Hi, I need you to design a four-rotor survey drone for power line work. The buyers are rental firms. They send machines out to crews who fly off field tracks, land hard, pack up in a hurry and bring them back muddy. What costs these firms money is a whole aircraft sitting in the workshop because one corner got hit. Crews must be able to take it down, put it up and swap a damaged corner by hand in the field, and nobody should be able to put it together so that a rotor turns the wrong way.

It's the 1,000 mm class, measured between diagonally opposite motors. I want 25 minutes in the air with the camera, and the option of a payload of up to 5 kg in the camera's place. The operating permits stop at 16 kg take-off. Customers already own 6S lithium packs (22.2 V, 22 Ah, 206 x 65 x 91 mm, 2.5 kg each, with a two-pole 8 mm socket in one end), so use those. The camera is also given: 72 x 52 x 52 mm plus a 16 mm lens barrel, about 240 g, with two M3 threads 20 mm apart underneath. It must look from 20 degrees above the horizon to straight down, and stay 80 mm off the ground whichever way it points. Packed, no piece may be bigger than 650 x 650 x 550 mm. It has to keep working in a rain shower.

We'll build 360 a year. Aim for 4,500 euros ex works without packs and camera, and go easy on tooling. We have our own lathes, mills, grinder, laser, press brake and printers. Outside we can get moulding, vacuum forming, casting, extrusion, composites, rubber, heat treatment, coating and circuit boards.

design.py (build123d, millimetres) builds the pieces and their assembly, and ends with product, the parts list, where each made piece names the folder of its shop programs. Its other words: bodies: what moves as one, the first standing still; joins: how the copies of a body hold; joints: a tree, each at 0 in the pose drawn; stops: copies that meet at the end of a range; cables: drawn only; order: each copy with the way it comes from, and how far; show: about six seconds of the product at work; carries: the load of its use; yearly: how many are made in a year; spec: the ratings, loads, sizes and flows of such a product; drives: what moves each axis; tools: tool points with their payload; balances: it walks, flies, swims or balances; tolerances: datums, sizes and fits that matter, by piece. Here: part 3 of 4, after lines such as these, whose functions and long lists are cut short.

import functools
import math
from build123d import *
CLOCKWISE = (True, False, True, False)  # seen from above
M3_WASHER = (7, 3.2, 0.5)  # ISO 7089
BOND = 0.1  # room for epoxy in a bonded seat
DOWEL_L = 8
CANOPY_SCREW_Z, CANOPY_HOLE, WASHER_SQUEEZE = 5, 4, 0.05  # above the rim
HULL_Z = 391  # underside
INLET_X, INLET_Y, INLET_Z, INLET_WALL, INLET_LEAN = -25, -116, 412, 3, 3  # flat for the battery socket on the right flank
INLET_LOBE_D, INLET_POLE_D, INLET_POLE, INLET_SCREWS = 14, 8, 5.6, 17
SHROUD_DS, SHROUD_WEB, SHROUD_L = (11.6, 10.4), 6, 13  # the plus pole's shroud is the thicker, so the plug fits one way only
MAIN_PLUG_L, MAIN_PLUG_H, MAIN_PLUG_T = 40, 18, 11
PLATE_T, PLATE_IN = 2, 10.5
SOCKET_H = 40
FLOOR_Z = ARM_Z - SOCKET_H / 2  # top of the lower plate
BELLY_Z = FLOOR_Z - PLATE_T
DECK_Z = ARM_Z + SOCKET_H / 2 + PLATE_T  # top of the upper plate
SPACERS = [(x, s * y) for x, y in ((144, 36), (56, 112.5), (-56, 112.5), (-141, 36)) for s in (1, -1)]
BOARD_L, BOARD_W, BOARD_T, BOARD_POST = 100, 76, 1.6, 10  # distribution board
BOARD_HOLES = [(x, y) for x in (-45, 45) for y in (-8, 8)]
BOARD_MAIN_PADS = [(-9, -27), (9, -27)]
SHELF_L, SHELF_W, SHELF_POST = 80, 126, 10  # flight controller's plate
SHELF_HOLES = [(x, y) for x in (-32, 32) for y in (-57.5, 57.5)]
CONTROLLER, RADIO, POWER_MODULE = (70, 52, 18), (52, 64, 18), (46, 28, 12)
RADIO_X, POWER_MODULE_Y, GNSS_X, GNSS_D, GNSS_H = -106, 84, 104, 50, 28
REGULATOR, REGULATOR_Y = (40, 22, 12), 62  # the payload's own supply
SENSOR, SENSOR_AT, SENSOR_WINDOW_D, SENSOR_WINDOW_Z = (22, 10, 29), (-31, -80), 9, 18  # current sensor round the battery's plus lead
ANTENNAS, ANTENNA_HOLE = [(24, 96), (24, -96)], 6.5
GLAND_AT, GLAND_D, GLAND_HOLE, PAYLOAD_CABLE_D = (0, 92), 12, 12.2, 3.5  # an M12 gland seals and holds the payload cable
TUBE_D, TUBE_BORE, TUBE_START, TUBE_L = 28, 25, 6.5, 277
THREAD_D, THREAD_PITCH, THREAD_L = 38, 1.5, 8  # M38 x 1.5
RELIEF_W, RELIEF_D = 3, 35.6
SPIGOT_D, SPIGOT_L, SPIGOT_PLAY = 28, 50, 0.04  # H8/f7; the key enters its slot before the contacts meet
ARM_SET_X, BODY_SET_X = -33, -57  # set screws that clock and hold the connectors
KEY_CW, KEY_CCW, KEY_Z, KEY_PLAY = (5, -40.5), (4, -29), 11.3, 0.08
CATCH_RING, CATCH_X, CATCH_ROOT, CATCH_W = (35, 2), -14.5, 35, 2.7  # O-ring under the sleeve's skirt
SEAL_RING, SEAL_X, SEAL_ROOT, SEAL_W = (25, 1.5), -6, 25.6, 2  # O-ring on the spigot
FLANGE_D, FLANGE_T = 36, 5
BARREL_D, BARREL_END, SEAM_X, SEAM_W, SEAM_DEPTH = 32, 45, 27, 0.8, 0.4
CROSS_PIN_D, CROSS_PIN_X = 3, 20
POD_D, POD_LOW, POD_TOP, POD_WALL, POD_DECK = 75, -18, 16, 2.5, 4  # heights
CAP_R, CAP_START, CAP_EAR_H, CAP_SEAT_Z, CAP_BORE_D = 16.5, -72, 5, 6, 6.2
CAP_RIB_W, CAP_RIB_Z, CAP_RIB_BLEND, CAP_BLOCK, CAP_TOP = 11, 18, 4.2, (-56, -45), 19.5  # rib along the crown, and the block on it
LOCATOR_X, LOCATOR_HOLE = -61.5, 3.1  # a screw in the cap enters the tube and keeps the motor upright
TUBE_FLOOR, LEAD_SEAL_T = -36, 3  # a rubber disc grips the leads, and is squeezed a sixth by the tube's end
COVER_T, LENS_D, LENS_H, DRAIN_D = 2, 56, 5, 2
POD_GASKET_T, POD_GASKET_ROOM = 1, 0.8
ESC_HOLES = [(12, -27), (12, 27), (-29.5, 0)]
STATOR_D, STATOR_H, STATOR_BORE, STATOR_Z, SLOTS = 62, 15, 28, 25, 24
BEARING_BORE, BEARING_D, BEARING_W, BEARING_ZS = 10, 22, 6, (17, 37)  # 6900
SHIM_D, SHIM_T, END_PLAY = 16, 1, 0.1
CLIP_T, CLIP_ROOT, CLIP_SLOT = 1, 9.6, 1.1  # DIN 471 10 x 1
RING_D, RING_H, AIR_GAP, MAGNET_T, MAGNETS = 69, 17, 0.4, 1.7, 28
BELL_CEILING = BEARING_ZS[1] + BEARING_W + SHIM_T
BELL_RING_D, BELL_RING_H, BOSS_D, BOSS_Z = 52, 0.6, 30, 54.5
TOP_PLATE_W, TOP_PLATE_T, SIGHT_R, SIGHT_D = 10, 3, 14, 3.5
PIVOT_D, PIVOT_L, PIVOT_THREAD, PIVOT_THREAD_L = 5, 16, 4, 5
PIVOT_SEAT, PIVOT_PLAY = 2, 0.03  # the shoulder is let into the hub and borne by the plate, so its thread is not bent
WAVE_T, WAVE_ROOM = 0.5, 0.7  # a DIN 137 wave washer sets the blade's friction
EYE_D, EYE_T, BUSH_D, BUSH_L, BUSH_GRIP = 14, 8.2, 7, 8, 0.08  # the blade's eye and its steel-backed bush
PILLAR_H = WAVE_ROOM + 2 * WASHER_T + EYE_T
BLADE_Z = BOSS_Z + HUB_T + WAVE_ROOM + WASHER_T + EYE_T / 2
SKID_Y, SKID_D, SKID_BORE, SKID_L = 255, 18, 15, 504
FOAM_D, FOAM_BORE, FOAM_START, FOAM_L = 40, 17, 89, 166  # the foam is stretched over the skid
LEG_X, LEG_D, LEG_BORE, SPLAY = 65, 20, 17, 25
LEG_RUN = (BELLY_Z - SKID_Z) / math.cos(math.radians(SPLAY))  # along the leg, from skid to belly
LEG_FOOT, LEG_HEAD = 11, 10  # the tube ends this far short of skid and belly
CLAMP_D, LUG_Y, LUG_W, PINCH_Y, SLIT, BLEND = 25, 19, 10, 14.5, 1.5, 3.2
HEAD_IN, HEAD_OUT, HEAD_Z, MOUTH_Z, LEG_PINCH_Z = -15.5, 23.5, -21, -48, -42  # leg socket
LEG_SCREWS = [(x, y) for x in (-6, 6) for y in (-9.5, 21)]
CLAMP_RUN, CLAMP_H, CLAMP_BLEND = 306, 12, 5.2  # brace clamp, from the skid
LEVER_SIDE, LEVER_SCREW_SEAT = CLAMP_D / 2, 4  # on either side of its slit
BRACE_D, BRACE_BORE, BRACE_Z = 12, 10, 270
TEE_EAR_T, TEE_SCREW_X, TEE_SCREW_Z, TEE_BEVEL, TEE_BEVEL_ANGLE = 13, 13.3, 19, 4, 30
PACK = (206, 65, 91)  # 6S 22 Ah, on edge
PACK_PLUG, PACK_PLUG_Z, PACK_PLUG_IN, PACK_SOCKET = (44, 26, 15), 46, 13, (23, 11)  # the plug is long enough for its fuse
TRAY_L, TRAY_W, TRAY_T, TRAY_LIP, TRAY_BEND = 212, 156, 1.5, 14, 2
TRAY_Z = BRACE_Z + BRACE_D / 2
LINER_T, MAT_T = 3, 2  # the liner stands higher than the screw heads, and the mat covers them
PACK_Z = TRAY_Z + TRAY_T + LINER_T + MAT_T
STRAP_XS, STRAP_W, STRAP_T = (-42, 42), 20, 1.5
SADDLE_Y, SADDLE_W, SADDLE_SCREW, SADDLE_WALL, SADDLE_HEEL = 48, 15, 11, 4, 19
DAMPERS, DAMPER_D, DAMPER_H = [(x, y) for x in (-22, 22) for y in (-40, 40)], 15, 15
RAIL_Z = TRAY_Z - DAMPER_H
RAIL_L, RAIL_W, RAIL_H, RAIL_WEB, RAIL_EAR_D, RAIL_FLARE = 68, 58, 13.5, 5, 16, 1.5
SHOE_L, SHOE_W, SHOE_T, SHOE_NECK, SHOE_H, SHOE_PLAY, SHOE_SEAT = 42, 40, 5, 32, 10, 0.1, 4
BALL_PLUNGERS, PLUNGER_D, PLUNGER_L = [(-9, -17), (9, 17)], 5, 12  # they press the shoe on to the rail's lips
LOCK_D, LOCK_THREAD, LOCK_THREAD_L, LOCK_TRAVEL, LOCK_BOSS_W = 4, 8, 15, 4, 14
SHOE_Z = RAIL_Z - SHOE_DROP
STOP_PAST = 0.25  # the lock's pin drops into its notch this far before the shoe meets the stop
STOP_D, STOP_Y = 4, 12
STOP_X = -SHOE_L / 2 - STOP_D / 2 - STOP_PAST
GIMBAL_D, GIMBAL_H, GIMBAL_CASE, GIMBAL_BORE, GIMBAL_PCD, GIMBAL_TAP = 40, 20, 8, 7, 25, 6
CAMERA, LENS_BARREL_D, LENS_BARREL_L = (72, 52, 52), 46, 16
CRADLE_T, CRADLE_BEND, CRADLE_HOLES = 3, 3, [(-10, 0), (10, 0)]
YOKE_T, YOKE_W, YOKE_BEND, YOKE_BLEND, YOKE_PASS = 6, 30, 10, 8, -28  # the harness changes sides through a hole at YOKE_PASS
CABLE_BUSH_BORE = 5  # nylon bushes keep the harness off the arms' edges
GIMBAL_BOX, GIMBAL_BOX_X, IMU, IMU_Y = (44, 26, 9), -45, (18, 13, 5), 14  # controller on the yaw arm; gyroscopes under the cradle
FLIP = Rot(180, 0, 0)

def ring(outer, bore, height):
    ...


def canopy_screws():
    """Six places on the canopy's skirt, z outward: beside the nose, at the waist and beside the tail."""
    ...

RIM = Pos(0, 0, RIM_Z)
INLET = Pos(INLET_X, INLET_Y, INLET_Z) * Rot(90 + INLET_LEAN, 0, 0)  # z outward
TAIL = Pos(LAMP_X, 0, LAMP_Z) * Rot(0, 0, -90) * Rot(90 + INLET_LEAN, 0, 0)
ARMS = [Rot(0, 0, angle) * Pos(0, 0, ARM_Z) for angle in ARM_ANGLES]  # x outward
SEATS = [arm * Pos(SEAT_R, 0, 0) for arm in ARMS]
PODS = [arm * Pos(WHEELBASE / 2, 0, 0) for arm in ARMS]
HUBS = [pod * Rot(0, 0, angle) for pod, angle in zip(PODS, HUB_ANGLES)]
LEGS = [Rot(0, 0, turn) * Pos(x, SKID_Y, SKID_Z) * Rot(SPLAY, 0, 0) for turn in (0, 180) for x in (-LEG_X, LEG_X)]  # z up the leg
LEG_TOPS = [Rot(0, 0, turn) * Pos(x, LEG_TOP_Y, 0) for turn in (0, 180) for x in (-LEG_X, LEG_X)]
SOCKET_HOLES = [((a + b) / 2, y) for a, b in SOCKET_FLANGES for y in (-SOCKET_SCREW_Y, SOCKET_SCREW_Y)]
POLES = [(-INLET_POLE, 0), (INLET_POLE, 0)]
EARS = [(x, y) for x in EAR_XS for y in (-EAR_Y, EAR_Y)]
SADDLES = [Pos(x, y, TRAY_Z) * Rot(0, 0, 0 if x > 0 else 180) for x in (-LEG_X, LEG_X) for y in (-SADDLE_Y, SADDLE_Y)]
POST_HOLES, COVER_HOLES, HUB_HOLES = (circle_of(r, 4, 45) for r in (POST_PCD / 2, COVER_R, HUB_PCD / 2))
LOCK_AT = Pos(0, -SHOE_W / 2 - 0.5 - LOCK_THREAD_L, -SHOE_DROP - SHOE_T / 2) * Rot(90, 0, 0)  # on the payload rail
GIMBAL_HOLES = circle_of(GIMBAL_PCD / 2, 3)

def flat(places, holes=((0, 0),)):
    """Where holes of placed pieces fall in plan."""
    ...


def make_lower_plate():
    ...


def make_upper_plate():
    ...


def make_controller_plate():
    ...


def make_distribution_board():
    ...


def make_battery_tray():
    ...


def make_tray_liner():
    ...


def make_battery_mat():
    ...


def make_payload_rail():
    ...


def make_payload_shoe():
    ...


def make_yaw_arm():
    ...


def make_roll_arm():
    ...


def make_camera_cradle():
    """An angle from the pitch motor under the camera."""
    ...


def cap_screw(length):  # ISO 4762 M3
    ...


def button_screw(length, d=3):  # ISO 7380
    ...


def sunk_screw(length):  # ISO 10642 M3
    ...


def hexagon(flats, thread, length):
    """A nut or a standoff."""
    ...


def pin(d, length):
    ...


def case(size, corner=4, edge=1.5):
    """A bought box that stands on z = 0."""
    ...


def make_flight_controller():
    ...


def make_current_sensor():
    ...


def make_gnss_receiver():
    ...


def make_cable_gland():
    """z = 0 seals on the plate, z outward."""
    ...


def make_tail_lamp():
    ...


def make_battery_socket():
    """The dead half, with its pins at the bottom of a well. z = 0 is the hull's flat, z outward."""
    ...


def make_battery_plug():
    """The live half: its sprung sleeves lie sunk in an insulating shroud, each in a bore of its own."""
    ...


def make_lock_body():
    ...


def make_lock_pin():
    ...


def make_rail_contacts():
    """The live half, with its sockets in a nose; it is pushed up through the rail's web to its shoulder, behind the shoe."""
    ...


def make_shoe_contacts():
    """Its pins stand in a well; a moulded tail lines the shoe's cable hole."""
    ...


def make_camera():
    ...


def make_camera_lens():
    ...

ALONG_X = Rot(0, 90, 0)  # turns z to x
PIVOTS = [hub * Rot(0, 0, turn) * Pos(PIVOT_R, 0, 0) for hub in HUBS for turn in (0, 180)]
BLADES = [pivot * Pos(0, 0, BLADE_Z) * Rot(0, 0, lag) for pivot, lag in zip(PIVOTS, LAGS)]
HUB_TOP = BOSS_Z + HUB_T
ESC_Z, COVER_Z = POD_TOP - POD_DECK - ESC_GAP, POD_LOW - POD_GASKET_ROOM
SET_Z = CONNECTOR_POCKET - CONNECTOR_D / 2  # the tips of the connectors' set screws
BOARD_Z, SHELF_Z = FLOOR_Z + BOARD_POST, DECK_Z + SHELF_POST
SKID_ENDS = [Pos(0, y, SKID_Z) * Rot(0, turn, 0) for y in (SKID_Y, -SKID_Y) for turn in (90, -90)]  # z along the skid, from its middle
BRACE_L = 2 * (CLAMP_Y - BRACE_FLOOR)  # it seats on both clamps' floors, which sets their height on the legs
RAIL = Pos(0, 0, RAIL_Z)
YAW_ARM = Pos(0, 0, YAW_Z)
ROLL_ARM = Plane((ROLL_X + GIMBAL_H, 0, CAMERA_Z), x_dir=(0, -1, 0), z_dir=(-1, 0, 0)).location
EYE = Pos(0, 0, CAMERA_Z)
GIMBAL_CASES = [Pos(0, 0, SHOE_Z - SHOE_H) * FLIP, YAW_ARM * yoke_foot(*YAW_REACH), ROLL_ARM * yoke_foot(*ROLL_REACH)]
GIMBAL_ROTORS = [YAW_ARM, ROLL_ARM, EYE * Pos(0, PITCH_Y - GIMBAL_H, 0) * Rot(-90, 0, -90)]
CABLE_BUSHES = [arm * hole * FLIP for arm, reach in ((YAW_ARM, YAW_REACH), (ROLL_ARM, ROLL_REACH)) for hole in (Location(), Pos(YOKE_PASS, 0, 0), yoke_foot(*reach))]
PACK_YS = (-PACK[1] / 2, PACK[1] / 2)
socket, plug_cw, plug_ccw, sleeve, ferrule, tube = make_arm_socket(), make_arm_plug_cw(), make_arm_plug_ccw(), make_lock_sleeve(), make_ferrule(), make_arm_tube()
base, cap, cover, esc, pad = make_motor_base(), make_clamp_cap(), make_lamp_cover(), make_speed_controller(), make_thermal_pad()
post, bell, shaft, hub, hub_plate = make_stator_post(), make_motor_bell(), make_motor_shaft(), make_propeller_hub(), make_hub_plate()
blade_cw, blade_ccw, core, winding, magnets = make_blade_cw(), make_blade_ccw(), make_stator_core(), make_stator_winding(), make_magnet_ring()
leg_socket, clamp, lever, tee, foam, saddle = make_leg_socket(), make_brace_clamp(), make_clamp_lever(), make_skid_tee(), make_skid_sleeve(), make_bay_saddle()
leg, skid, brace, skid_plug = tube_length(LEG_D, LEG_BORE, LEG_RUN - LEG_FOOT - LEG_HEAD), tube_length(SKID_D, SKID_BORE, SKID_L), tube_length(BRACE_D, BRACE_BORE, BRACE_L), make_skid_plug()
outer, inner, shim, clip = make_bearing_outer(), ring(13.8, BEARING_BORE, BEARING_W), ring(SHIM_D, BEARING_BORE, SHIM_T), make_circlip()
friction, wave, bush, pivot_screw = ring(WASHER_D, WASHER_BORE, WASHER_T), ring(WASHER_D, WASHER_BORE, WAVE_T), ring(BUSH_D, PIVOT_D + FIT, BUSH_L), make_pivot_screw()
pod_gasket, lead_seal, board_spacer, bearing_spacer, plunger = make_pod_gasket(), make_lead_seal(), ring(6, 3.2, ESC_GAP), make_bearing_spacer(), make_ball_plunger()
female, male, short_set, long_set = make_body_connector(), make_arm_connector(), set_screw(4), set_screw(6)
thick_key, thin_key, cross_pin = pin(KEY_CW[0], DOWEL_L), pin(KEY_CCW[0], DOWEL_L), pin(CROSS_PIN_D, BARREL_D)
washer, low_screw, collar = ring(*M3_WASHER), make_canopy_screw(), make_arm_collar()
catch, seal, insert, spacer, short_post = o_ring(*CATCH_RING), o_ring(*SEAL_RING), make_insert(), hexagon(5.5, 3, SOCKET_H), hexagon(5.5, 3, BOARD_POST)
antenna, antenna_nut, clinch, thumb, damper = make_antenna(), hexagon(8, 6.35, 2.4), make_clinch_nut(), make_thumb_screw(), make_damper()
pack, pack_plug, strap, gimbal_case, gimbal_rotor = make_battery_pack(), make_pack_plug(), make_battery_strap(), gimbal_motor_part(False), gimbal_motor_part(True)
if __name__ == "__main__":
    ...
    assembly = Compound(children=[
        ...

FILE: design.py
        *[RIM * place * Pos(0, 0, -WASHER_SQUEEZE) * washer for place in canopy_screws()],  # Sealing washer
        *[RIM * place * Pos(0, 0, M3_WASHER[2] - WASHER_SQUEEZE) * low_screw for place in canopy_screws()],  # Canopy screw
        TAIL * make_tail_lamp(),  # Tail lamp-1
        INLET * make_battery_socket(),  # Battery socket-1
        *[INLET * Pos(x, 0, 0) * sunk_screw(8) for x in (-INLET_SCREWS, INLET_SCREWS)],  # Battery socket screw, nylon patch
        INLET * make_battery_plug(),  # Battery plug-1
        Pos(0, 0, BELLY_Z) * make_lower_plate(),  # Lower plate-1
        Pos(0, 0, DECK_Z - PLATE_T) * make_upper_plate(),  # Upper plate-1
        *[Pos(x, y, FLOOR_Z) * spacer for x, y in SPACERS],  # Spacer
        *[Pos(x, y, HULL_Z) * FLIP * washer for x, y in SPACERS],  # Hull washer
        *[Pos(x, y, HULL_Z - M3_WASHER[2]) * FLIP * button_screw(10) for x, y in SPACERS],  # Hull screw, nylon patch
        *[Pos(x, y, DECK_Z) * button_screw(8) for x, y in SPACERS],  # Spacer screw, thread lock
        *[seat * socket for seat in SEATS],  # Arm socket
        *[Pos(x, y, BELLY_Z) * FLIP * button_screw(8) for x, y in flat(SEATS, SOCKET_HOLES)],  # Lower socket screw, thread lock
        *[Pos(x, y, DECK_Z) * button_screw(8) for x, y in flat(SEATS, SOCKET_HOLES)],  # Upper socket screw, thread lock
        *[seat * Pos(KEY_CW[1], 0, KEY_Z) * thick_key for seat, clockwise in zip(SEATS, CLOCKWISE) if clockwise],  # Key dowel CW
        *[seat * Pos(KEY_CCW[1], 0, KEY_Z) * thin_key for seat, clockwise in zip(SEATS, CLOCKWISE) if not clockwise],  # Key dowel CCW
        *[seat * female for seat in SEATS],  # Body connector
        *[seat * Pos(BODY_SET_X, 0, SET_Z - 6) * FLIP * long_set for seat in SEATS],  # Body connector screw, nylon patch
        *[arm * collar for arm in ARMS],  # Arm collar
        *[seat * Pos(CATCH_X, 0, 0) * ALONG_X * catch for seat in SEATS],  # Sleeve O-ring
        *[Pos(x, y, FLOOR_Z) * short_post for x, y in BOARD_HOLES],  # Board standoff
        *[Pos(x, y, BELLY_Z) * FLIP * button_screw(6) for x, y in BOARD_HOLES],  # Board standoff screw, thread lock
        Pos(0, 0, BOARD_Z) * make_distribution_board(),  # Distribution board-1
        *[Pos(x, y, BOARD_Z + BOARD_T) * button_screw(6) for x, y in BOARD_HOLES],  # Board screw, thread lock
        *[Pos(x, y, DECK_Z) * short_post for x, y in SHELF_HOLES],  # Controller standoff
        *[Pos(x, y, DECK_Z - PLATE_T) * FLIP * button_screw(6) for x, y in SHELF_HOLES],  # Controller standoff screw, thread lock
        Pos(0, 0, SHELF_Z) * make_controller_plate(),  # Controller plate-1
        *[Pos(x, y, SHELF_Z + PLATE_T) * button_screw(6) for x, y in SHELF_HOLES],  # Controller plate screw, thread lock
        Pos(0, 0, SHELF_Z + PLATE_T) * make_flight_controller(),  # Flight controller-1
        Pos(RADIO_X, 0, DECK_Z) * case(RADIO),  # Radio link-1
        Pos(0, POWER_MODULE_Y, DECK_Z) * case(POWER_MODULE),  # Power module-1
        Pos(0, REGULATOR_Y, FLOOR_Z) * case(REGULATOR),  # Payload regulator-1
        Pos(*SENSOR_AT, FLOOR_Z) * make_current_sensor(),  # Current sensor-1
        Pos(GNSS_X, 0, DECK_Z) * make_gnss_receiver(),  # Satellite receiver-1
        *[Pos(x, y, BELLY_Z) * antenna for x, y in ANTENNAS],  # Antenna
        *[Pos(x, y, FLOOR_Z) * antenna_nut for x, y in ANTENNAS],  # Antenna nut
        Pos(*GLAND_AT, BELLY_Z) * FLIP * make_cable_gland(),  # Cable gland-1
        Pos(*GLAND_AT, FLOOR_Z) * hexagon(18, GLAND_D, 5),  # Gland nut-1
        *[seat * plug_cw for seat, clockwise in zip(SEATS, CLOCKWISE) if clockwise],  # Arm plug CW
        *[seat * plug_ccw for seat, clockwise in zip(SEATS, CLOCKWISE) if not clockwise],  # Arm plug CCW
        *[seat * male for seat in SEATS],  # Arm connector
        *[seat * Pos(ARM_SET_X, 0, SET_Z - 4) * FLIP * short_set for seat in SEATS],  # Arm connector screw, nylon patch
        *[seat * Pos(SEAL_X, 0, 0) * ALONG_X * seal for seat in SEATS],  # Spigot O-ring
        *[seat * sleeve for seat in SEATS],  # Lock sleeve
        *[seat * Pos(TUBE_START, 0, 0) * tube for seat in SEATS],  # Arm tube
        *[seat * Pos(CROSS_PIN_X, 0, -BARREL_D / 2) * cross_pin for seat in SEATS],  # Cross pin
        *[seat * Pos(BARREL_END, 0, 0) * ALONG_X * ferrule for seat in SEATS],  # Ferrule
        *[pod * base for pod in PODS],  # Motor base
        *[pod * cap for pod in PODS],  # Clamp cap
        *[pod * Pos(x, y, CAP_SEAT_Z) * cap_screw(12) for pod in PODS for x, y in EARS],  # Clamp screw, thread lock
        *[pod * Pos(LOCATOR_X, 0, CAP_RIB_Z) * button_screw(6) for pod in PODS],  # Locating screw, thread lock
        *[pod * Plane.YZ.offset(TUBE_FLOOR - LEAD_SEAL_T).location * lead_seal for pod in PODS],  # Lead seal
        *[pod * post for pod in PODS],  # Stator post
        *[pod * Pos(x, y, POD_TOP - POD_DECK) * FLIP * sunk_screw(8) for pod in PODS for x, y in POST_HOLES],  # Post screw, thread lock
        *[pod * Pos(0, 0, STATOR_Z) * core for pod in PODS],  # Stator core
        *[pod * Pos(0, 0, STATOR_Z) * winding for pod in PODS],  # Stator winding
        *[pod * Pos(0, 0, z) * outer for pod in PODS for z in BEARING_ZS],  # Bearing outer ring
        *[pod * Pos(0, 0, z) * inner for pod in PODS for z in BEARING_ZS],  # Bearing inner ring
        *[pod * Pos(0, 0, BEARING_ZS[0] + BEARING_W) * bearing_spacer for pod in PODS],  # Bearing spacer
        *[pod * Pos(0, 0, ESC_Z) * pad for pod in PODS],  # Thermal pad
        *[pod * Pos(x, y, ESC_Z) * board_spacer for pod in PODS for x, y in ESC_HOLES],  # Board spacer
        *[pod * Pos(0, 0, ESC_Z) * FLIP * esc for pod in PODS],  # Speed controller
        *[pod * Pos(x, y, ESC_Z - BOARD_T) * FLIP * button_screw(8) for pod in PODS for x, y in ESC_HOLES],  # Speed controller screw, thread lock
        *[pod * Pos(0, 0, POD_LOW - POD_GASKET_T) * pod_gasket for pod in PODS],  # Pod gasket
        *[pod * Pos(0, 0, COVER_Z) * cover for pod in PODS],  # Lamp cover
        *[pod * Pos(x, y, COVER_Z - COVER_T) * FLIP * button_screw(8) for pod in PODS for x, y in COVER_HOLES],  # Cover screw, nylon patch
        *[place * bell for place in HUBS],  # Motor bell
        *[place * shaft for place in HUBS],  # Motor shaft
        *[place * Pos(0, 0, STATOR_Z - (RING_H - STATOR_H) / 2) * magnets for place in HUBS],  # Magnet ring
        *[place * Pos(0, 0, z) * shim for place in HUBS for z in (BEARING_ZS[0] - SHIM_T - END_PLAY, BELL_CEILING - SHIM_T)],  # Shim
        *[place * Pos(0, 0, BEARING_ZS[0] - SHIM_T - END_PLAY - CLIP_T) * clip for place in HUBS],  # Circlip
        *[place * Pos(0, 0, BOSS_Z) * hub for place in HUBS],  # Propeller hub
        *[place * Pos(x, y, HUB_TOP) * cap_screw(16) for place in HUBS for x, y in HUB_HOLES],  # Hub screw, thread lock
        *[place * Pos(0, 0, HUB_TOP + PILLAR_H) * hub_plate for place in HUBS],  # Hub plate
        *[place * Pos(0, 0, HUB_TOP + PILLAR_H + TOP_PLATE_T) * button_screw(10) for place in HUBS],  # Hub plate screw, thread lock
        *[pivot * Pos(0, 0, z) * friction for pivot in PIVOTS for z in (HUB_TOP + WAVE_ROOM, BLADE_Z + EYE_T / 2)],  # Pivot washer
        *[pivot * Pos(0, 0, HUB_TOP) * wave for pivot in PIVOTS],  # Pivot wave washer
        *[place * Pos(0, 0, -BUSH_L / 2) * bush for place in BLADES],  # Blade bush
        *[pivot * Pos(0, 0, HUB_TOP - PIVOT_SEAT) * pivot_screw for pivot in PIVOTS],  # Pivot screw, thread lock
        *[place * blade_cw for k, place in enumerate(BLADES) if CLOCKWISE[k // 2]],  # Propeller blade CW
        *[place * blade_ccw for k, place in enumerate(BLADES) if not CLOCKWISE[k // 2]],  # Propeller blade CCW
        *[place * Pos(0, 0, LEG_RUN) * leg_socket for place in LEGS],  # Leg socket
        *[Pos(x, y, FLOOR_Z) * button_screw(8) for x, y in flat(LEG_TOPS, LEG_SCREWS)],  # Leg socket screw, thread lock
        *[place * Pos(LEVER_SCREW_SEAT, PINCH_Y, LEG_RUN + LEG_PINCH_Z) * ALONG_X * cap_screw(20) for place in LEGS],  # Leg pinch screw, thread lock
        *[place * Pos(0, 0, LEG_FOOT) * leg for place in LEGS],  # Leg
        *[place * Pos(0, 0, CLAMP_RUN) * clamp for place in LEGS],  # Brace clamp
        *[place * Pos(LEVER_SCREW_SEAT, PINCH_Y, CLAMP_RUN) * ALONG_X * cap_screw(20) for place in LEGS],  # Lever screw, thread lock
        *[place * Pos(0, PINCH_Y, z) * Plane((-LEVER_SIDE, 0, 0), x_dir=(0, -1, 0), z_dir=(-1, 0, 0)).location * lever for z in (CLAMP_RUN, LEG_RUN + LEG_PINCH_Z) for place in LEGS],  # Clamp lever
        *[Pos(x, BRACE_L / 2, BRACE_Z) * Rot(90, 0, 0) * brace for x in (-LEG_X, LEG_X)],  # Leg brace
        *[place * tee for place in LEGS],  # Skid tee
        *[place * Pos(x, TEE_EAR_T / 2, TEE_SCREW_Z) * Rot(-90, 0, 0) * cap_screw(12) for place in LEGS for x in (-TEE_SCREW_X, TEE_SCREW_X)],  # Tee screw, thread lock
        *[place * Pos(0, 0, -SKID_L / 2) * skid for place in SKID_ENDS[::2]],  # Skid
        *[place * Pos(0, 0, FOAM_START) * foam for place in SKID_ENDS],  # Skid sleeve
        *[place * Pos(0, 0, SKID_L / 2) * skid_plug for place in SKID_ENDS],  # Skid plug
        Pos(0, 0, TRAY_Z) * make_battery_tray(),  # Battery tray-1
        *[place * Pos(SADDLE_SCREW, 0, TRAY_T) * clinch for place in SADDLES],  # Clinch nut
        *[place * saddle for place in SADDLES],  # Bay saddle
        *[place * Pos(SADDLE_SCREW, 0, -BRACE_D - SADDLE_WALL) * FLIP * thumb for place in SADDLES],  # Thumb screw
        Pos(0, 0, TRAY_Z + TRAY_T) * make_tray_liner(),  # Tray liner-1
        Pos(0, 0, PACK_Z - MAT_T) * make_battery_mat(),  # Battery mat-1
        *[Pos(0, y, PACK_Z) * pack for y in PACK_YS],  # Battery pack
        *[Pos(-PACK[0] / 2, y, PACK_Z + PACK_PLUG_Z) * pack_plug for y in PACK_YS],  # Pack plug
        *[Pos(x, 0, TRAY_Z) * strap for x in STRAP_XS],  # Battery strap
        *[Pos(x, y, RAIL_Z) * damper for x, y in DAMPERS],  # Damper
        *[Pos(x, y, TRAY_Z + TRAY_T) * button_screw(6, 4) for x, y in DAMPERS],  # Upper damper screw, thread lock
        *[Pos(x, y, RAIL_Z - RAIL_WEB) * FLIP * button_screw(10, 4) for x, y in DAMPERS],  # Lower damper screw, thread lock
        RAIL * make_payload_rail(),  # Payload rail-1
        RAIL * Pos(STOP_X, STOP_Y, -DOWEL_L) * pin(STOP_D, DOWEL_L),  # Stop dowel-1
        *[RAIL * Pos(x, y, -RAIL_WEB) * plunger for x, y in BALL_PLUNGERS],  # Ball plunger, thread lock
        RAIL * make_rail_contacts(),  # Rail contacts-1
        RAIL * LOCK_AT * make_lock_body(),  # Lock body-1
        RAIL * LOCK_AT * make_lock_pin(),  # Lock pin-1
        Pos(0, 0, SHOE_Z) * make_payload_shoe(),  # Payload shoe-1
        Pos(0, 0, SHOE_Z) * make_shoe_contacts(),  # Shoe contacts-1
        *[place * gimbal_case for place in GIMBAL_CASES],  # Gimbal motor case
        *[place * gimbal_rotor for place in GIMBAL_ROTORS],  # Gimbal motor rotor
        *[GIMBAL_CASES[0] * Pos(x, y, -SHOE_SEAT) * FLIP * button_screw(8) for x, y in GIMBAL_HOLES],  # Shoe screw, thread lock
        *[place * Pos(x, y, -YOKE_T) * FLIP * button_screw(10) for place in GIMBAL_CASES[1:] + GIMBAL_ROTORS[:2] for x, y in GIMBAL_HOLES],  # Gimbal screw, thread lock
        YAW_ARM * make_yaw_arm(),  # Yaw arm-1
        ROLL_ARM * make_roll_arm(),  # Roll arm-1
        GIMBAL_ROTORS[2] * make_camera_cradle(),  # Camera cradle-1
        *[place * ring(GIMBAL_BORE - BOND, CABLE_BUSH_BORE, YOKE_T) for place in CABLE_BUSHES],  # Cable bush
        GIMBAL_ROTORS[2] * FLIP * ring(GIMBAL_BORE - BOND, CABLE_BUSH_BORE, CRADLE_T),  # Cradle bush-1
        YAW_ARM * Pos(GIMBAL_BOX_X, 0, 0) * case(GIMBAL_BOX),  # Gimbal controller-1
        EYE * Pos(0, IMU_Y, -CAMERA[2] / 2 - CRADLE_T) * FLIP * case(IMU, 2, 1),  # Gimbal IMU-1
        *[GIMBAL_ROTORS[2] * Pos(x, y, -CRADLE_T) * FLIP * sunk_screw(8) for x, y in GIMBAL_HOLES],  # Cradle screw, thread lock
        EYE * make_camera(),  # Camera-1
        EYE * make_camera_lens(),  # Camera lens-1
        *[EYE * Pos(x, y, -CAMERA[2] / 2 - CRADLE_T) * FLIP * button_screw(8) for x, y in CRADLE_HOLES],  # Camera screw, thread lock
    ])


# ================================================================ product
BLACK, GREY, DARK, BRIGHT, CARBON = "#1b1b1c anodised aluminium", "#4c4d4f anodised aluminium", "#3c3d3f paint", "aluminium", "#5a5b5d plastic"
AL, STRONG_AL, SHEET_AL = "aluminium 6061-T6", "aluminium 7075-T6", "aluminium 5052-H32"
UP, DOWN, FORE, AFT, LEFT, RIGHT = [0, 0, 1], [0, 0, -1], [1, 0, 0], [-1, 0, 0], [0, 1, 0], [0, -1, 0]
LOCKED, PATCHED = ", thread lock", ", nylon patch"  # liquid thread lock would craze the plastics


def made(name, material, finish, **more):
    return {name: {"folder": name.lower().replace(" ", "_"), "material": material, "finish": finish, **more}}


def bought(name, what, finish=None, material=None, grams=None, **more):
    return {name: {key: value for key, value in dict(bought=what, finish=finish, material=material, grams=grams, **more).items() if value is not None}}


def thread(male, d, pitch, start, end):
    return {"male": male, "d": d, "pitch": pitch, "from": list(start), "to": list(end)}


def carbon_tube(name, d, bore, length, finish=CARBON):
    return bought(name, f"roll-wrapped carbon fibre tube {d} x {bore}, ground to h9, {length:.0f} long, ends chamfered", finish, "carbon fibre", round(math.pi / 4 * (d * d - bore * bore) * length * 0.00155))


def point(place, x=0, y=0, z=0):
    return [round(v, 3) for v in (place * Pos(x, y, z)).position]


def way(place, x=0, y=0, z=1):
    return [round(v, 5) for v in ((place * Pos(x, y, z)).position - place.position).normalized()]


def copies(name, count, group=0):
    """Copies of a piece: the first count of them, or that many for each arm or leg."""
    return [f"{name}-{group * count + k + 1}" for k in range(count)]


def put(names, source=None, travel=30, **more):
    return {"put": [names] if isinstance(names, str) else names, **({"from": source, "travel": travel} if source else {}), **more}

def blade_name(k, j):
    return f"Propeller blade {'CW' if CLOCKWISE[k] else 'CCW'}-{k // 2 * 2 + j + 1}"


GIMBAL_MOTOR = "gimbal motor 3510 with magnetic encoder and driver, hollow shaft, 12 V, 0.15 N m"
GIMBAL_THREADS = [thread(False, 3, 0.5, (x, y, 0), (x, y, GIMBAL_TAP)) for x, y in GIMBAL_HOLES]
MOTOR_KIT = "frameless brushless outrunner motor 6215, 180 KV, 12S, 80 A: wound and varnished stator of 24 slots, rotor ring of 28 magnets"
PLUNGER = "index plunger M8x1, pin 4, travel 4, no rest position"
CAMERA_UNIT = "zoom camera, 20 megapixels, 4K video, 12 V 5 W"
SCREWS = {
    "ISO7380 M3x6": [name + LOCKED for name in ("Board standoff screw", "Board screw", "Controller standoff screw", "Controller plate screw", "Locating screw")],
    "ISO7380 M3x8": ["Cover screw" + PATCHED, *(name + LOCKED for name in ("Spacer screw", "Lower socket screw", "Upper socket screw", "Leg socket screw", "Speed controller screw", "Shoe screw", "Camera screw"))],
    "ISO7380 M3x10": ["Hull screw" + PATCHED, "Gimbal screw" + LOCKED, "Hub plate screw" + LOCKED],
    "ISO7380 M4x6": ["Upper damper screw" + LOCKED],
    "ISO7380 M4x10": ["Lower damper screw" + LOCKED],
    "ISO10642 M3x8": ["Battery socket screw" + PATCHED, "Post screw" + LOCKED, "Cradle screw" + LOCKED],
    "ISO4762 M3x12": ["Clamp screw" + LOCKED, "Tee screw" + LOCKED],
    "ISO4762 M3x16": ["Hub screw" + LOCKED],
    "ISO4762 M3x20": ["Leg pinch screw" + LOCKED, "Lever screw" + LOCKED],
    "ISO4026 M3x4": ["Arm connector screw" + PATCHED],
    "ISO4026 M3x6": ["Body connector screw" + PATCHED],
}

pieces = {
    **made("Canopy", "ABS", DARK),
    **made("Hull", "ASA", "#4c4d4f plastic"),
    **made("Arm collar", "rubber EPDM", "#48494b rubber"),
    **made("Lower plate", AL, BLACK),
    **made("Upper plate", AL, BLACK),
    **made("Controller plate", AL, BLACK),
    **made("Distribution board", "FR4", "green"),
    **made("Arm socket", AL, GREY, threads=[thread(True, THREAD_D, THREAD_PITCH, (0, 0, 0), (-THREAD_L, 0, 0))]),
    **made("Arm plug CW", STRONG_AL, GREY),
    **made("Arm plug CCW", STRONG_AL, GREY),
    **made("Lock sleeve", AL, GREY, threads=[thread(False, THREAD_D, THREAD_PITCH, (-THREAD_L, 0, 0), (FLANGE_T - RELIEF_W, 0, 0))]),
    **made("Ferrule", AL, BRIGHT),
    **made("Motor base", AL, BLACK),
    **made("Clamp cap", AL, "#8f9194 anodised aluminium"),
    **made("Lamp cover", "PC", "clear"),
    **made("Speed controller", "FR4", "green"),
    **made("Thermal pad", "silicone", "#8fa3b5 rubber"),
    **made("Pod gasket", "silicone", "black rubber"),
    **made("Lead seal", "silicone", "black rubber"),
    **made("Stator post", AL, BLACK),
    **made("Bearing spacer", AL, BRIGHT),
    **made("Motor bell", AL, BLACK),
    **made("Motor shaft", "stainless steel 420", "stainless steel"),
    **made("Propeller hub", STRONG_AL, "#2c2c2e anodised aluminium"),
    **made("Hub plate", STRONG_AL, "#2c2c2e anodised aluminium"),
    **made("Propeller blade CW", "PA6-GF30", "#535456 plastic"),
    **made("Propeller blade CCW", "PA6-GF30", "#535456 plastic"),
    **made("Leg socket", AL, BLACK),
    **made("Brace clamp", AL, BLACK),
    **made("Clamp lever", AL, BLACK),
    **made("Skid tee", AL, BRIGHT),
    **made("Skid sleeve", "foam", "#58595b rubber"),
    **made("Battery tray", SHEET_AL, BLACK),
    **made("Tray liner", "foam", "black rubber"),
    **made("Battery mat", "rubber EPDM", "black rubber"),
    **made("Bay saddle", "aluminium 6063-T6", BLACK),
    **made("Payload rail", AL, BLACK),
    **made("Payload shoe", AL, GREY),
    **made("Yaw arm", SHEET_AL, GREY),
    **made("Roll arm", SHEET_AL, GREY),
    **made("Camera cradle", SHEET_AL, GREY),
    **carbon_tube("Arm tube", TUBE_D, TUBE_BORE, TUBE_L),
    **carbon_tube("Leg", LEG_D, LEG_BORE, LEG_RUN - LEG_FOOT - LEG_HEAD, "#85868a plastic"),
    **carbon_tube("Skid", SKID_D, SKID_BORE, SKID_L),
    **carbon_tube("Leg brace", BRACE_D, BRACE_BORE, BRACE_L),
    **{name: {"bought": size, "material": "stainless steel A2", "finish": "blackened stainless steel"} for size, names in SCREWS.items() for name in names},
    **bought("Canopy gasket", "self-adhesive silicone sponge strip 2.5 x 2, joined to a ring", "black rubber", "silicone foam", 2),
    **bought("Sealing washer", "rubber sealing washer M3, 3.2 x 7 x 0.5", "black rubber", "rubber EPDM", 0.02),
    **bought("Canopy screw", "ultra-low-head screw M3 x 6, head 6 x 0.8, with nylon patch", "blackened stainless steel", "stainless steel A2", 0.4, threads=[thread(True, 3, 0.5, (0, 0, 0), (0, 0, -6))]),
    **bought("Canopy insert", "INSERT M3x4"),
    **bought("Hull washer", "ISO7089 M3", "blackened stainless steel", "stainless steel A2"),
    **bought("Board spacer", "nylon spacer 3.2 x 6 x 2.5", "white plastic", "PA6", 0.06),
    **bought("Cable bush", "nylon bush 5 x 7 x 6", "black plastic", "PA6", 0.13),
    **bought("Cradle bush", "nylon bush 5 x 7 x 3", "black plastic", "PA6", 0.06),
    **bought("Clinch nut", "CLINCH M4", "stainless steel"),
    **bought("Key dowel CW", "ISO2338 5x8", "stainless steel"),
    **bought("Key dowel CCW", "ISO2338 4x8", "stainless steel"),
    **bought("Stop dowel", "ISO2338 4x8", "stainless steel"),
    **bought("Sleeve O-ring", "ORING 35x2"),
    **bought("Spigot O-ring", "ORING 25x1.5"),
    **bought("Pivot wave washer", "DIN137 M5", "stainless steel", "stainless spring steel 301"),
    **bought("Blade bush", "wrapped composite bush 5 x 7 x 8, stainless back", "stainless steel", "stainless steel 304", 1.1),
    **bought("Bearing outer ring", "BEARING 6900"),
    **bought("Bearing inner ring", "BEARING 6900"),
    **bought("Pivot washer", "phenolic fabric washer 5.3 x 10 x 1", "#3a2c22 plastic", "phenolic laminate", 0.08),
    **bought("Pivot screw" + LOCKED, "shoulder screw 5 x 16, M4 x 5, hardened stainless", "blackened stainless steel", "stainless steel 420", 4.6, threads=[thread(True, PIVOT_THREAD, 0.7, (0, 0, 0), (0, 0, -PIVOT_THREAD_L))]),
    **bought("Shim", "shim ring DIN 988 10 x 16 x 1", "stainless steel", "stainless steel 304", 1),
    **bought("Circlip", "shaft circlip DIN 471 10 x 1, groove 9.6 x 1.1", "stainless steel", "stainless spring steel 301", 0.43, flexible=True),
    **bought("Cross pin", "grooved pin ISO 8740 3 x 32, stainless", "blackened stainless steel", "stainless steel 303", 1.8),
    **bought("Spacer", "aluminium hexagon standoff M3 x 40", "#b02a22 paint", "aluminium", 2.3, threads=[thread(False, 3, 0.5, (0, 0, 0), (0, 0, SOCKET_H))]),
    **bought("Board standoff", "aluminium hexagon standoff M3 x 10", "aluminium", "aluminium", 0.5, threads=[thread(False, 3, 0.5, (0, 0, 0), (0, 0, BOARD_POST))]),
    **bought("Controller standoff", "aluminium hexagon standoff M3 x 10", "aluminium", "aluminium", 0.5, threads=[thread(False, 3, 0.5, (0, 0, 0), (0, 0, SHELF_POST))]),
    **bought("Thumb screw", "knurled thumb screw M4 x 20, low, head 16 x 3.5, with nylon patch", "stainless steel", "stainless steel 303", 7, threads=[thread(True, 4, 0.7, (0, 0, 0), (0, 0, -20))]),
    **bought("Skid plug", "ribbed tube end plug for tube dia. 18 x 1.5", "black plastic", "polyethylene", 1.5),
    **bought("Cable gland", "nylon cable gland M12 x 1.5 with sealing ring, for cable 3 to 6.5", "black plastic", "PA6", 3.9, threads=[thread(True, GLAND_D, 1.5, (0, 0, 0), (0, 0, -7))]),
    **bought("Gland nut", "nylon locknut M12 x 1.5, spanner 18", "black plastic", "PA6", 1, threads=[thread(False, GLAND_D, 1.5, (0, 0, 0), (0, 0, 5))]),
    **bought("Stator core", MOTOR_KIT, "steel", "electrical steel M270-35A", 145),
    **bought("Stator winding", MOTOR_KIT, "copper", "copper", 85),
    **bought("Magnet ring", MOTOR_KIT, "nickel", "steel", 75),
    **bought("Body connector", "round arm connector 22, polarised socket: 2 contacts 60 V 80 A peak, 4 signal pins", "black plastic", "PA6 with gold-plated copper", 10),
    **bought("Arm connector", "round arm connector 22, polarised plug with snap-in crimp contacts: 2 contacts 60 V 80 A peak, 4 signal pins", "black plastic", "PA6 with gold-plated copper", 10),
    **bought("Battery socket", "panel power inlet with gasket, 2 sunk pins of 8 mm, 60 V 150 A, 250 A for 30 s", "#6a6b6d plastic", "PA6 with gold-plated copper", 24, threads=[thread(False, 3, 0.5, (x, 0, -INLET_WALL), (x, 0, -INLET_WALL - 5)) for x in (-INLET_SCREWS, INLET_SCREWS)]),
    **bought("Battery plug", "anti-spark power plug, right angle, 2 shrouded sleeves of 8 mm, 60 V 150 A, 250 A for 30 s", "#e23b35 plastic", "PA6 with gold-plated copper", 28),
    **bought("Pack plug", "battery plug with 200 A 58 V fuse inside, right angle, 2 contacts of 8 mm, 60 V 150 A, 250 A for 30 s", "yellow plastic", "PA6 with gold-plated copper", 40),
    **bought("Battery pack", "lithium polymer battery pack 6S 22.2 V 22 Ah 488 Wh, in a hard case, with protection board and thermistor", "#26272a plastic", "lithium polymer", 2500),
    **bought("Battery strap", "hook-and-loop strap 20 wide", "black fabric", "fabric", 12, flexible=True),
    **bought("Flight controller", "flight controller with accelerometers, gyroscopes, magnetometer and barometer, 5 V 4 W", "#222224 paint", "aluminium", 55),
    **bought("Radio link", "radio link air unit for control, telemetry and video, 12 V 8 W", "#34353a paint", "aluminium", 70),
    **bought("Power module", "power module, 18 to 60 V in, 5 V 3 A and 12 V 5 A out", "#222224 paint", "aluminium", 30),
    **bought("Payload regulator", "payload regulator, 18 to 60 V in, 12 V 3 A out, switched and current-limited, data passed through", "#222224 paint", "aluminium", 20),
    **bought("Current sensor", "Hall current sensor, window 9, 250 A, 5 V 0.1 W", "#1f3f8f plastic", "PBT", 14),
    **bought("Satellite receiver", "GNSS receiver with compass, on its stand, 5 V 0.5 W", "white plastic", "ABS", 40),
    **bought("Antenna", "whip antenna 2.4 GHz, bulkhead mount 1/4-36", "black plastic", "TPE", 11, threads=[thread(True, 6.35, 0.706, (0, 0, 0), (0, 0, 9))]),
    **bought("Antenna nut", "panel nut 1/4-36", "nickel", "stainless steel 303", 0.5, threads=[thread(False, 6.35, 0.706, (0, 0, 0), (0, 0, 2.4))]),
    **bought("Tail lamp", "LED status lamp with sealed safety switch, 5 V 1 W, self-adhesive", "#77787a plastic", "PC", 7),
    **bought("Damper", "silicone payload damper 15 x 15 M4, two tapped ends, captive", "black rubber", "silicone", 6, threads=[thread(False, 4, 0.7, (0, 0, z), (0, 0, z + 5.5)) for z in (0, DAMPER_H - 5.5)]),
    **bought("Lock body", PLUNGER, "zinc steel", "zinc steel", 6, threads=[thread(True, LOCK_THREAD, 1, (0, 0, -1), (0, 0, -LOCK_THREAD_L))]),
    **bought("Lock pin", PLUNGER, "black", "steel pin, blackened, with a pa6 knob", 6),
    **bought("Ball plunger" + LOCKED, "ball plunger M5 x 12, slot, stainless, 6 to 12 N", "stainless steel", "stainless steel 303", 1.5, threads=[thread(True, PLUNGER_D, 0.8, (0, 0, 0), (0, 0, PLUNGER_L))]),
    **bought("Rail contacts", "blind-mate connector, 8 sockets, 12 V 3 A, with plug-in lead", "black plastic", "PA6", 3),
    **bought("Shoe contacts", "blind-mate connector, 8 sunk pins, 12 V 3 A", "black plastic", "PA6", 3),
    **bought("Gimbal controller", "three-axis gimbal controller with frame IMU and CAN bus to the motors' drivers, in a case, 12 V 1 W", "#222224 paint", "aluminium", 14),
    **bought("Gimbal IMU", "IMU with three gyroscopes and three accelerometers, in a case, 5 V 0.1 W", "#222224 paint", "aluminium", 2),
    **bought("Gimbal motor case", GIMBAL_MOTOR, BLACK, "aluminium", 40, threads=GIMBAL_THREADS),
    **bought("Gimbal motor rotor", GIMBAL_MOTOR, BLACK, "aluminium", 32, threads=GIMBAL_THREADS),
    **bought("Camera", CAMERA_UNIT, GREY, "aluminium", 230, threads=[thread(False, 3, 0.5, (x, y, -CAMERA[2] / 2), (x, y, GIMBAL_TAP - CAMERA[2] / 2)) for x, y in CRADLE_HOLES]),
    **bought("Camera lens", CAMERA_UNIT, "#10182c plastic", "glass", 6),
}

bodies, joins, joints, stops, drives, cables = {"frame": ["Hull-1"]}, [], [], [], [], []
socket_steps, arm_steps = [], []
SLEEVE_BACK = 360 * (SPIGOT_L + 13) / THREAD_PITCH

for k, (seat, pod, hub_place) in enumerate(zip(SEATS, PODS, HUBS)):
    n, out, inward = k + 1, way(seat, 1, 0, 0), way(seat, -1, 0, 0)
    one = lambda name: f"{name}-{n}"
    some = lambda name, count: copies(name, count, k)
    outers, inners, shims, washers = some("Bearing outer ring", 2), some("Bearing inner ring", 2), some("Shim", 2), some("Pivot washer", 4)
    plug_name, key_name = (f"{name} {'CW' if CLOCKWISE[k] else 'CCW'}-{k // 2 + 1}" for name in ("Arm plug", "Key dowel"))
    bodies[f"arm {n}"] = [
        plug_name, *map(one, ("Arm connector", "Arm connector screw" + PATCHED, "Spigot O-ring", "Arm tube", "Cross pin", "Ferrule", "Motor base", "Clamp cap", "Locating screw" + LOCKED, "Lead seal")),
        *map(one, ("Stator post", "Stator core", "Stator winding", "Thermal pad", "Speed controller", "Pod gasket", "Lamp cover")),
        *outers, *some("Clamp screw" + LOCKED, 4), *some("Post screw" + LOCKED, 4), *some("Board spacer", 3), *some("Speed controller screw" + LOCKED, 3), *some("Cover screw" + PATCHED, 4)]
    bodies[f"sleeve {n}"] = [one("Lock sleeve")]
    bodies[f"rotor {n}"] = [
        *map(one, ("Motor bell", "Motor shaft", "Magnet ring", "Bearing spacer", "Circlip", "Propeller hub", "Hub plate", "Hub plate screw" + LOCKED)),
        *inners, *shims, *washers, *some("Hub screw" + LOCKED, 4), *some("Pivot wave washer", 2), *some("Pivot screw" + LOCKED, 2)]
    joins += [[key_name, one("Arm socket"), "press"], [one("Arm tube"), plug_name, "glue"], [one("Cross pin"), plug_name, "press"]]
    joins += [[one(a), one(b), how] for a, b, how in (
        ("Ferrule", "Arm tube", "glue"), ("Clamp cap", "Arm tube", "clamp"), ("Circlip", "Motor shaft", "snap"), ("Stator core", "Stator post", "glue"), ("Magnet ring", "Motor bell", "glue"), ("Motor shaft", "Motor bell", "press"))]
    joins += [[name, one("Stator post"), "glue"] for name in outers] + [[name, one("Motor shaft"), "press"] for name in inners]
    joints += [
        {"name": f"arm {n}", "type": "slide", "on": "frame", "moves": f"arm {n}", "at": point(seat), "axis": out, "range": [0, SPIGOT_L + 10], "comes_out": True, "after": {f"sleeve {n}": SLEEVE_BACK}},
        {"name": f"sleeve {n}", "type": "screw", "on": "frame", "moves": f"sleeve {n}", "at": point(seat), "axis": out, "pitch": THREAD_PITCH, "range": [0, SLEEVE_BACK], "comes_out": True},
        {"name": f"rotor {n}", "type": "hinge", "on": f"arm {n}", "moves": f"rotor {n}", "at": point(pod, z=STATOR_Z + STATOR_H / 2), "axis": UP}]
    stops.append({"joint": f"arm {n}", "at": 0, "between": [plug_name, one("Arm socket")]})
    drives.append({"joint": f"rotor {n}", "by": [one("Stator core"), one("Magnet ring")], "rated": 1.6, "peak": 3, "speed": 26400})
    for j in range(2):
        name = f"blade {n}{'ab'[j]}"
        bodies[name] = [blade_name(k, j), some("Blade bush", 2)[j]]
        joins.append([*bodies[name][::-1], "press"])
        arm_steps.append({"group": name, "steps": [put(bodies[name][0]), put(bodies[name][1], UP, 12)]})
        joints.append({"name": name, "type": "hinge", "on": f"rotor {n}", "moves": name, "at": point(BLADES[2 * k + j]), "axis": UP, "range": [-96, 96], "holds_by": [washers[2 * j], blade_name(k, j)]})
    socket_steps += [
        {"group": f"socket {n}", "steps": [put(one("Arm socket")), put(one("Body connector"), out, SPIGOT_L + 25), put(key_name, UP, 12), put(one("Body connector screw" + PATCHED), DOWN, 15)]},
        put(f"@socket {n}", path=[[round(-40 * v, 2) for v in out], [0, 0, 70]]),
        put(some("Lower socket screw" + LOCKED, 4), DOWN, 15),
        put(one("Arm collar"), out, 30), put(one("Sleeve O-ring"), out, 25)]
    # The bell is balanced to G6.3 with putty in its skirt and between its vanes, and pressed in against a post under the lower inner ring.
    # Blades are paired within 3 g mm, and the propeller is balanced with putty in the plate's two small holes.
    # The pod is closed and tested with its leads on. They are drawn through the tube, and their contacts snap into the arm's connector, which goes in last.
    arm_steps += [
        {"group": f"bell {n}", "steps": [put(one("Motor bell")), put(one("Motor shaft"), UP, 45), put(one("Magnet ring"), DOWN, 35)]},
        {"group": f"motor {n}", "steps": [
            put(one("Stator post")), put([outers[0], inners[0]], DOWN, 15), put(one("Bearing spacer"), UP, 25), put([outers[1], inners[1]], UP, 10),
            put([one("Stator core"), one("Stator winding")], UP, 25),
            put(shims[1], UP, 5), put(f"@bell {n}", UP, 40), put(shims[0], DOWN, 8), put(one("Circlip"), DOWN, 8)]},
        {"group": f"propeller {n}", "steps": [
            put(one("Propeller hub")), put(some("Pivot wave washer", 2), UP, 15), put(washers[::2], UP, 15), put(f"@blade {n}a", UP, 30), put(f"@blade {n}b", UP, 30), put(washers[1::2], UP, 10),
            put(one("Hub plate"), UP, 10), put(some("Pivot screw" + LOCKED, 2), UP, 26), put(one("Hub plate screw" + LOCKED), UP, 15)]},
        {"group": f"pod {n}", "steps": [
            put(one("Motor base")), put(f"@motor {n}", UP, 15), put(some("Post screw" + LOCKED, 4), DOWN, 45), put(one("Thermal pad"), DOWN, 40), put(some("Board spacer", 3), DOWN, 40),
            put(one("Speed controller"), DOWN, 40), put(some("Speed controller screw" + LOCKED, 3), DOWN, 40), put(one("Lead seal"), inward, 50),
            put(one("Pod gasket"), DOWN, 10), put(one("Lamp cover"), DOWN, 10), put(some("Cover screw" + PATCHED, 4), DOWN, 15)]},
        {"group": f"arm {n}", "steps": [
            put(plug_name), put(one("Spigot O-ring"), inward, SPIGOT_L + 10), put(one("Lock sleeve"), out, 70), put(one("Arm tube"), out, 45), put(one("Cross pin"), UP, 40),
            put(one("Ferrule"), out, TUBE_L), put(f"@pod {n}", out, 50), put(one("Clamp cap"), UP, 25), put(one("Locating screw" + LOCKED), UP, 12), put(some("Clamp screw" + LOCKED, 4), UP, 25),
            put(one("Arm connector"), inward, 35), put(one("Arm connector screw" + PATCHED), DOWN, 10),
            put(f"@propeller {n}", UP, 30), put(some("Hub screw" + LOCKED, 4), UP, 30)]},
        put(f"@arm {n}", out, SPIGOT_L + 20)]

gimbal_screws = [copies("Shoe screw" + LOCKED, 3), *(copies("Gimbal screw" + LOCKED, 3, k) for k in range(4))]
bodies["lock"] = ["Lock pin-1"]
bodies["shoe"] = ["Payload shoe-1", "Shoe contacts-1", "Gimbal motor case-1", *gimbal_screws[0]]
bodies["yaw"] = ["Gimbal motor rotor-1", "Yaw arm-1", "Gimbal controller-1", "Gimbal motor case-2", *gimbal_screws[1], *gimbal_screws[3], *copies("Cable bush", 3)]
bodies["roll"] = ["Gimbal motor rotor-2", "Roll arm-1", "Gimbal motor case-3", *gimbal_screws[2], *gimbal_screws[4], *copies("Cable bush", 3, 1)]
bodies["camera"] = ["Gimbal motor rotor-3", "Camera cradle-1", "Cradle bush-1", "Gimbal IMU-1", "Camera-1", "Camera lens-1", *copies("Cradle screw" + LOCKED, 3), *copies("Camera screw" + LOCKED, 2)]
joints += [
    {"name": "payload lock", "type": "slide", "on": "frame", "moves": "lock", "at": point(RAIL * LOCK_AT), "axis": RIGHT, "range": [0, LOCK_TRAVEL], "holds_by": ["Lock pin-1", "Lock body-1"]},
    {"name": "payload shoe", "type": "slide", "on": "frame", "moves": "shoe", "at": [0, 0, SHOE_Z], "axis": FORE, "range": [-STOP_PAST, 60], "comes_out": True, "after": {"payload lock": LOCK_TRAVEL}},
    {"name": "gimbal yaw", "type": "hinge", "on": "shoe", "moves": "yaw", "at": point(GIMBAL_CASES[0], z=GIMBAL_H / 2), "axis": UP, "range": [-150, 150]},
    {"name": "gimbal roll", "type": "hinge", "on": "yaw", "moves": "roll", "at": point(GIMBAL_CASES[1], z=GIMBAL_H / 2), "axis": FORE, "range": [-40, 40]},
    {"name": "gimbal pitch", "type": "hinge", "on": "roll", "moves": "camera", "at": point(GIMBAL_CASES[2], z=GIMBAL_H / 2), "axis": LEFT, "range": [-30, 90]}]
stops.append({"joint": "payload shoe", "at": -STOP_PAST, "between": ["Payload shoe-1", "Stop dowel-1"]})
drives += [{"joint": f"gimbal {axis}", "by": [f"Gimbal motor case-{k}", f"Gimbal motor rotor-{k}"], "rated": 0.15, "peak": 0.3, "speed": 90} for k, axis in enumerate(("yaw", "roll", "pitch"), 1)]

joins += [[name, "Hull-1", "press"] for name in copies("Canopy insert", 6)]  # knurled, and melted in with a hot tip
joins += [[name, arm, "glue"] for k, arm in enumerate(("Yaw arm-1", "Roll arm-1")) for name in copies("Cable bush", 3, k)] + [["Cradle bush-1", "Camera cradle-1", "glue"]]
joins += [[name, "Battery tray-1", "press"] for name in copies("Clinch nut", 4)]
joins += [[f"{name}-{k}", f"Leg-{k}", "clamp"] for k in range(1, 5) for name in ("Leg socket", "Brace clamp", "Skid tee")]
# the foam sleeves hold by their stretch, and the end plugs by their ribs
joins += [[f"{name}-{k + 1}", f"Skid-{k // 2 + 1}", how] for k in range(4) for name, how in (("Skid tee", "clamp"), ("Skid sleeve", "press"), ("Skid plug", "press"))]
joins += [[f"Brace clamp-{k}", f"Leg brace-{brace}", "glue"] for k, brace in ((1, 1), (4, 1), (2, 2), (3, 2))]
# the plugs hold by their sprung contacts, and are pulled by hand
joins += [["Battery plug-1", "Battery socket-1", "press"], *([f"Pack plug-{k}", f"Battery pack-{k}", "press"] for k in (1, 2))]
joins += [[f"Battery strap-{k}", name, "tie"] for k in (1, 2) for name in ("Battery tray-1", "Battery pack-1", "Battery pack-2")]  # closed by hook and loop
# the avionics stand on double-sided foam tape, which is not drawn
joins += [["Flight controller-1", "Controller plate-1", "glue"], *([name, "Upper plate-1", "glue"] for name in ("Radio link-1", "Power module-1", "Satellite receiver-1"))]
joins += [["Payload regulator-1", "Lower plate-1", "glue"], ["Current sensor-1", "Lower plate-1", "glue"], ["Gimbal controller-1", "Yaw arm-1", "glue"], ["Gimbal IMU-1", "Camera cradle-1", "glue"]]
joins += [
    ["Canopy gasket-1", "Hull-1", "glue"], ["Tail lamp-1", "Hull-1", "glue"], ["Tray liner-1", "Battery tray-1", "glue"], ["Battery mat-1", "Tray liner-1", "glue"],
    ["Stop dowel-1", "Payload rail-1", "press"], ["Rail contacts-1", "Payload rail-1", "glue"], ["Shoe contacts-1", "Payload shoe-1", "glue"]]

gear_steps = []  # the gear's screws are run in loose, and tightened once the craft has settled on a flat table
for k, place in enumerate(LEGS):
    gear_steps += [put(f"Leg socket-{k + 1}", DOWN, 20), put(copies("Leg socket screw" + LOCKED, 4, k), UP, 70)]
for brace, (first, second) in enumerate(((1, 4), (2, 3)), 1):
    gear_steps += [
        put(f"Leg-{first}", way(LEGS[first - 1], z=-1), 45),
        {"group": f"brace {brace}", "steps": [put(f"Leg brace-{brace}"), put(f"Brace clamp-{first}", LEFT, 25), put(f"Brace clamp-{second}", RIGHT, 25)]},
        put(f"@brace {brace}", way(LEGS[first - 1], z=-1), CLAMP_RUN + 20),
        put(f"Leg-{second}", way(LEGS[second - 1], z=-1), 150)]
for k, place in enumerate(LEGS):
    gear_steps += [
        put(f"Leg pinch screw{LOCKED}-{k + 1}", way(place, 1, 0, 0), 30), put(f"Clamp lever-{k + 5}", way(place, -1, 0, 0), 10),
        put(f"Lever screw{LOCKED}-{k + 1}", way(place, 1, 0, 0), 30), put(f"Clamp lever-{k + 1}", way(place, -1, 0, 0), 10),
        put(f"Skid tee-{k + 1}", way(place, z=-1), 25)]
gear_steps += [put(copies("Skid", 2), FORE, SKID_L), *(put(copies("Tee screw" + LOCKED, 2, k), way(place, 0, 1, 0), 20) for k, place in enumerate(LEGS))]
gear_steps += [put(f"{name}-{k + 1}", way(place), travel) for k, place in enumerate(SKID_ENDS) for name, travel in (("Skid sleeve", FOAM_L + 5), ("Skid plug", 20))]

bush_steps = [put(f"Cable bush-{k + 1}", way(place), 10) for k, place in enumerate(CABLE_BUSHES)]

order = [
    put("Hull-1"),
    *(put(f"Canopy insert-{k + 1}", way(place), 10) for k, place in enumerate(canopy_screws())),
    put("Lower plate-1", UP, 70),
    put("Battery socket-1", way(INLET, z=-1), 20), put(copies("Battery socket screw" + PATCHED, 2), way(INLET), 20), put("Tail lamp-1", way(TAIL), 15),
    *socket_steps,
    put(copies("Spacer", 8), UP, 70), put(copies("Hull washer", 8), DOWN, 5), put(copies("Hull screw" + PATCHED, 8), DOWN, 15),
    *gear_steps,
    put(copies("Board standoff", 4), UP, 70), put(copies("Board standoff screw" + LOCKED, 4), DOWN, 10),
    put("Distribution board-1", UP, 60), put(copies("Board screw" + LOCKED, 4), UP, 60), put(["Payload regulator-1", "Current sensor-1"], UP, 60),
    put(copies("Antenna", 2), DOWN, 15), put(copies("Antenna nut", 2), UP, 70), put("Cable gland-1", DOWN, 15), put("Gland nut-1", UP, 70),
    {"group": "deck", "steps": [put("Upper plate-1"), put(copies("Controller standoff", 4), UP, 10), put(copies("Controller standoff screw" + LOCKED, 4), DOWN, 10)]},
    put("@deck", UP, 30), put(copies("Upper socket screw" + LOCKED, 16) + copies("Spacer screw" + LOCKED, 8), UP, 30),
    put(["Radio link-1", "Power module-1", "Satellite receiver-1"], UP, 30),
    put("Controller plate-1", UP, 30), put(copies("Controller plate screw" + LOCKED, 4), UP, 20), put("Flight controller-1", UP, 20),
    put("Canopy gasket-1", in_place="wound"),
    put("Canopy-1", UP, 40), *(put(f"{name}-{k + 1}", way(place), 12) for k, place in enumerate(canopy_screws()) for name in ("Sealing washer", "Canopy screw")),
    {"group": "bay", "steps": [
        put("Battery tray-1"), put(copies("Clinch nut", 4), UP, 10), put(copies("Damper", 4), DOWN, 10), put(copies("Upper damper screw" + LOCKED, 4), UP, 12), put("Tray liner-1", UP, 20), put("Battery mat-1", UP, 20)]},
    put("@bay", path=[[0, 0, 25], [220, 0, 0]]), put(copies("Bay saddle", 4), DOWN, 20), put(copies("Thumb screw", 4), DOWN, 25),
    {"group": "rail", "steps": [put("Payload rail-1"), put("Stop dowel-1", UP, 12), put("Rail contacts-1", DOWN, 20), put(copies("Ball plunger" + LOCKED, 2), UP, 12), put(["Lock body-1", "Lock pin-1"], RIGHT, 25)]},
    put("@rail", DOWN, 20), put(copies("Lower damper screw" + LOCKED, 4), DOWN, 20),
    {"group": "gimbal", "steps": [
        put("Payload shoe-1"), put("Shoe contacts-1", UP, 10), put(["Gimbal motor case-1", "Gimbal motor rotor-1"], DOWN, 10), put(gimbal_screws[0], UP, 20),
        put("Yaw arm-1", DOWN, 20), put(gimbal_screws[3], DOWN, 20), *bush_steps[:3], put(["Gimbal motor case-2", "Gimbal motor rotor-2"], FORE, 110), put(gimbal_screws[1], AFT, 20),
        put("Roll arm-1", FORE, 90), put(gimbal_screws[4], FORE, 20), *bush_steps[3:], put(["Gimbal motor case-3", "Gimbal motor rotor-3"], RIGHT, 80), put(gimbal_screws[2], LEFT, 20),
        put("Camera cradle-1", RIGHT, 60), put(copies("Cradle screw" + LOCKED, 3), RIGHT, 15), put("Cradle bush-1", RIGHT, 8), put(["Camera-1", "Camera lens-1"], FORE, 70), put(copies("Camera screw" + LOCKED, 2), DOWN, 15),
        put("Gimbal IMU-1", DOWN, 10), put("Gimbal controller-1", UP, 12)]},
    put("@gimbal", FORE, 60, aside={"Lock pin-1": [0, -LOCK_TRAVEL, 0]}),
    *arm_steps,
    *(put(name, path=[[0, 0, TRAY_LIP - (PACK_Z - TRAY_Z) + 0.5], [280, 0, 0]]) for name in copies("Battery pack", 2)), put(copies("Battery strap", 2), in_place="threaded"),
    put(copies("Pack plug", 2), AFT, 20), put("Battery plug-1", way(INLET), 20),
]


def cable(d, colour, *through):
    """through: body, place of the points, and points as (x, y, z, direction)."""
    cables.append({"d": d, "finish": f"{colour} rubber", "through": [[body, point(place, *p[:3]), way(place, *p[3])] for body, place, points in through for p in points]})


def in_frame(d, colour, *points):
    cable(d, colour, ("frame", Location(), points))


# Supply rails and what they feed:
#   44.4 V (50.4 full), 40 A in hover and 200 A for 30 s: two packs in series, a 200 A fuse in each one's plug, 8 AWG harness, red plug (the isolator), current sensor, distribution board.
#     Four speed controllers: 12 AWG pair from a 60 A fuse and a socket on that board through the arm connector and the tube; three phase leads to the stator. No brake or encoder.
#       Each measures its phase currents and its temperature, and holds them to 30 A rms lasting and 57 A rms (80 A crest, 3 N m) at the peak, its feed to 50 A, and its rotor to 4,400 rpm.
#     Power module and payload regulator: a 20 AWG pair each, from two fuses on the distribution board.
#   5 V 3 A, power module: flight controller, and from it satellite receiver, tail lamp and current sensor, by which it counts the charge used.
#   12 V 5 A, power module: radio link.
#   12 V 3 A, payload regulator, live only while a payload is home: rail contacts, gimbal controller, the three gimbal motors with their encoders, camera and its IMU.
#   Signals: a shielded throttle and telemetry lead from the flight controller to each speed controller; two coaxial leads from the radio to its antennas;
#     video and gimbal commands from the radio, through the regulator and in the payload cable.
#   Stop: the radio's motor-cut command; a speed controller that loses its signal stops. There is no stop button for turning rotors.
#     The flight controller sends no throttle signal until the tail lamp's safety switch is pressed, and locks again once the motors have stopped after a landing; the switch's cores run in the lamp's lead.
PAD_Z, PLUG_Z, PLUG_X = BOARD_Z + BOARD_T, PACK_Z + PACK_PLUG_Z, -PACK[0] / 2 - PACK_PLUG[0] / 2
CONTROLLER_Z, REGULATOR_Z, RADIO_FRONT = SHELF_Z + PLATE_T + CONTROLLER[2] / 2, FLOOR_Z + REGULATOR[2], RADIO_X + RADIO[0] / 2
PLUS_X, MINUS_X = (INLET_X + x for x, _ in POLES)
in_frame(6.5, "black", (PLUG_X, PACK_YS[0] + 12, PLUG_Z, LEFT), (PLUG_X, PACK_YS[1] - 12, PLUG_Z, LEFT))
in_frame(6.5, "red", (PLUG_X, PACK_YS[0] - 12, PLUG_Z, RIGHT), (PLUG_X, -54, PLUG_Z, RIGHT), (PLUG_X + 23, -77, PLUG_Z, FORE), (-60, -77, PLUG_Z, FORE), (PLUS_X - 1, -104, PLUG_Z + 20, (0, -0.6, 0.8)),
         (PLUS_X, INLET_Y - 4.5, 390, UP), (PLUS_X, INLET_Y - 4.5, INLET_Z - MAIN_PLUG_H / 2, UP))
in_frame(6.5, "black", (PLUG_X, PACK_YS[1], PLUG_Z - 6, DOWN), (PLUG_X, PACK_YS[1] - 22, PLUG_Z - 28, RIGHT), (PLUG_X, -54, PLUG_Z - 21, RIGHT), (PLUG_X + 23, -77, PLUG_Z - 20, FORE), (-52, -77, PLUG_Z - 17, FORE),
         (MINUS_X - 1, -104, PLUG_Z + 12, (0, -0.55, 0.85)), (MINUS_X, INLET_Y - 4.2, 388, UP), (MINUS_X, INLET_Y - 4.2, INLET_Z - MAIN_PLUG_H / 2, UP))
(plus, minus), inlet_back = BOARD_MAIN_PADS, (INLET_Y + SHROUD_L + 3, INLET_Z + 0.8, LEFT)
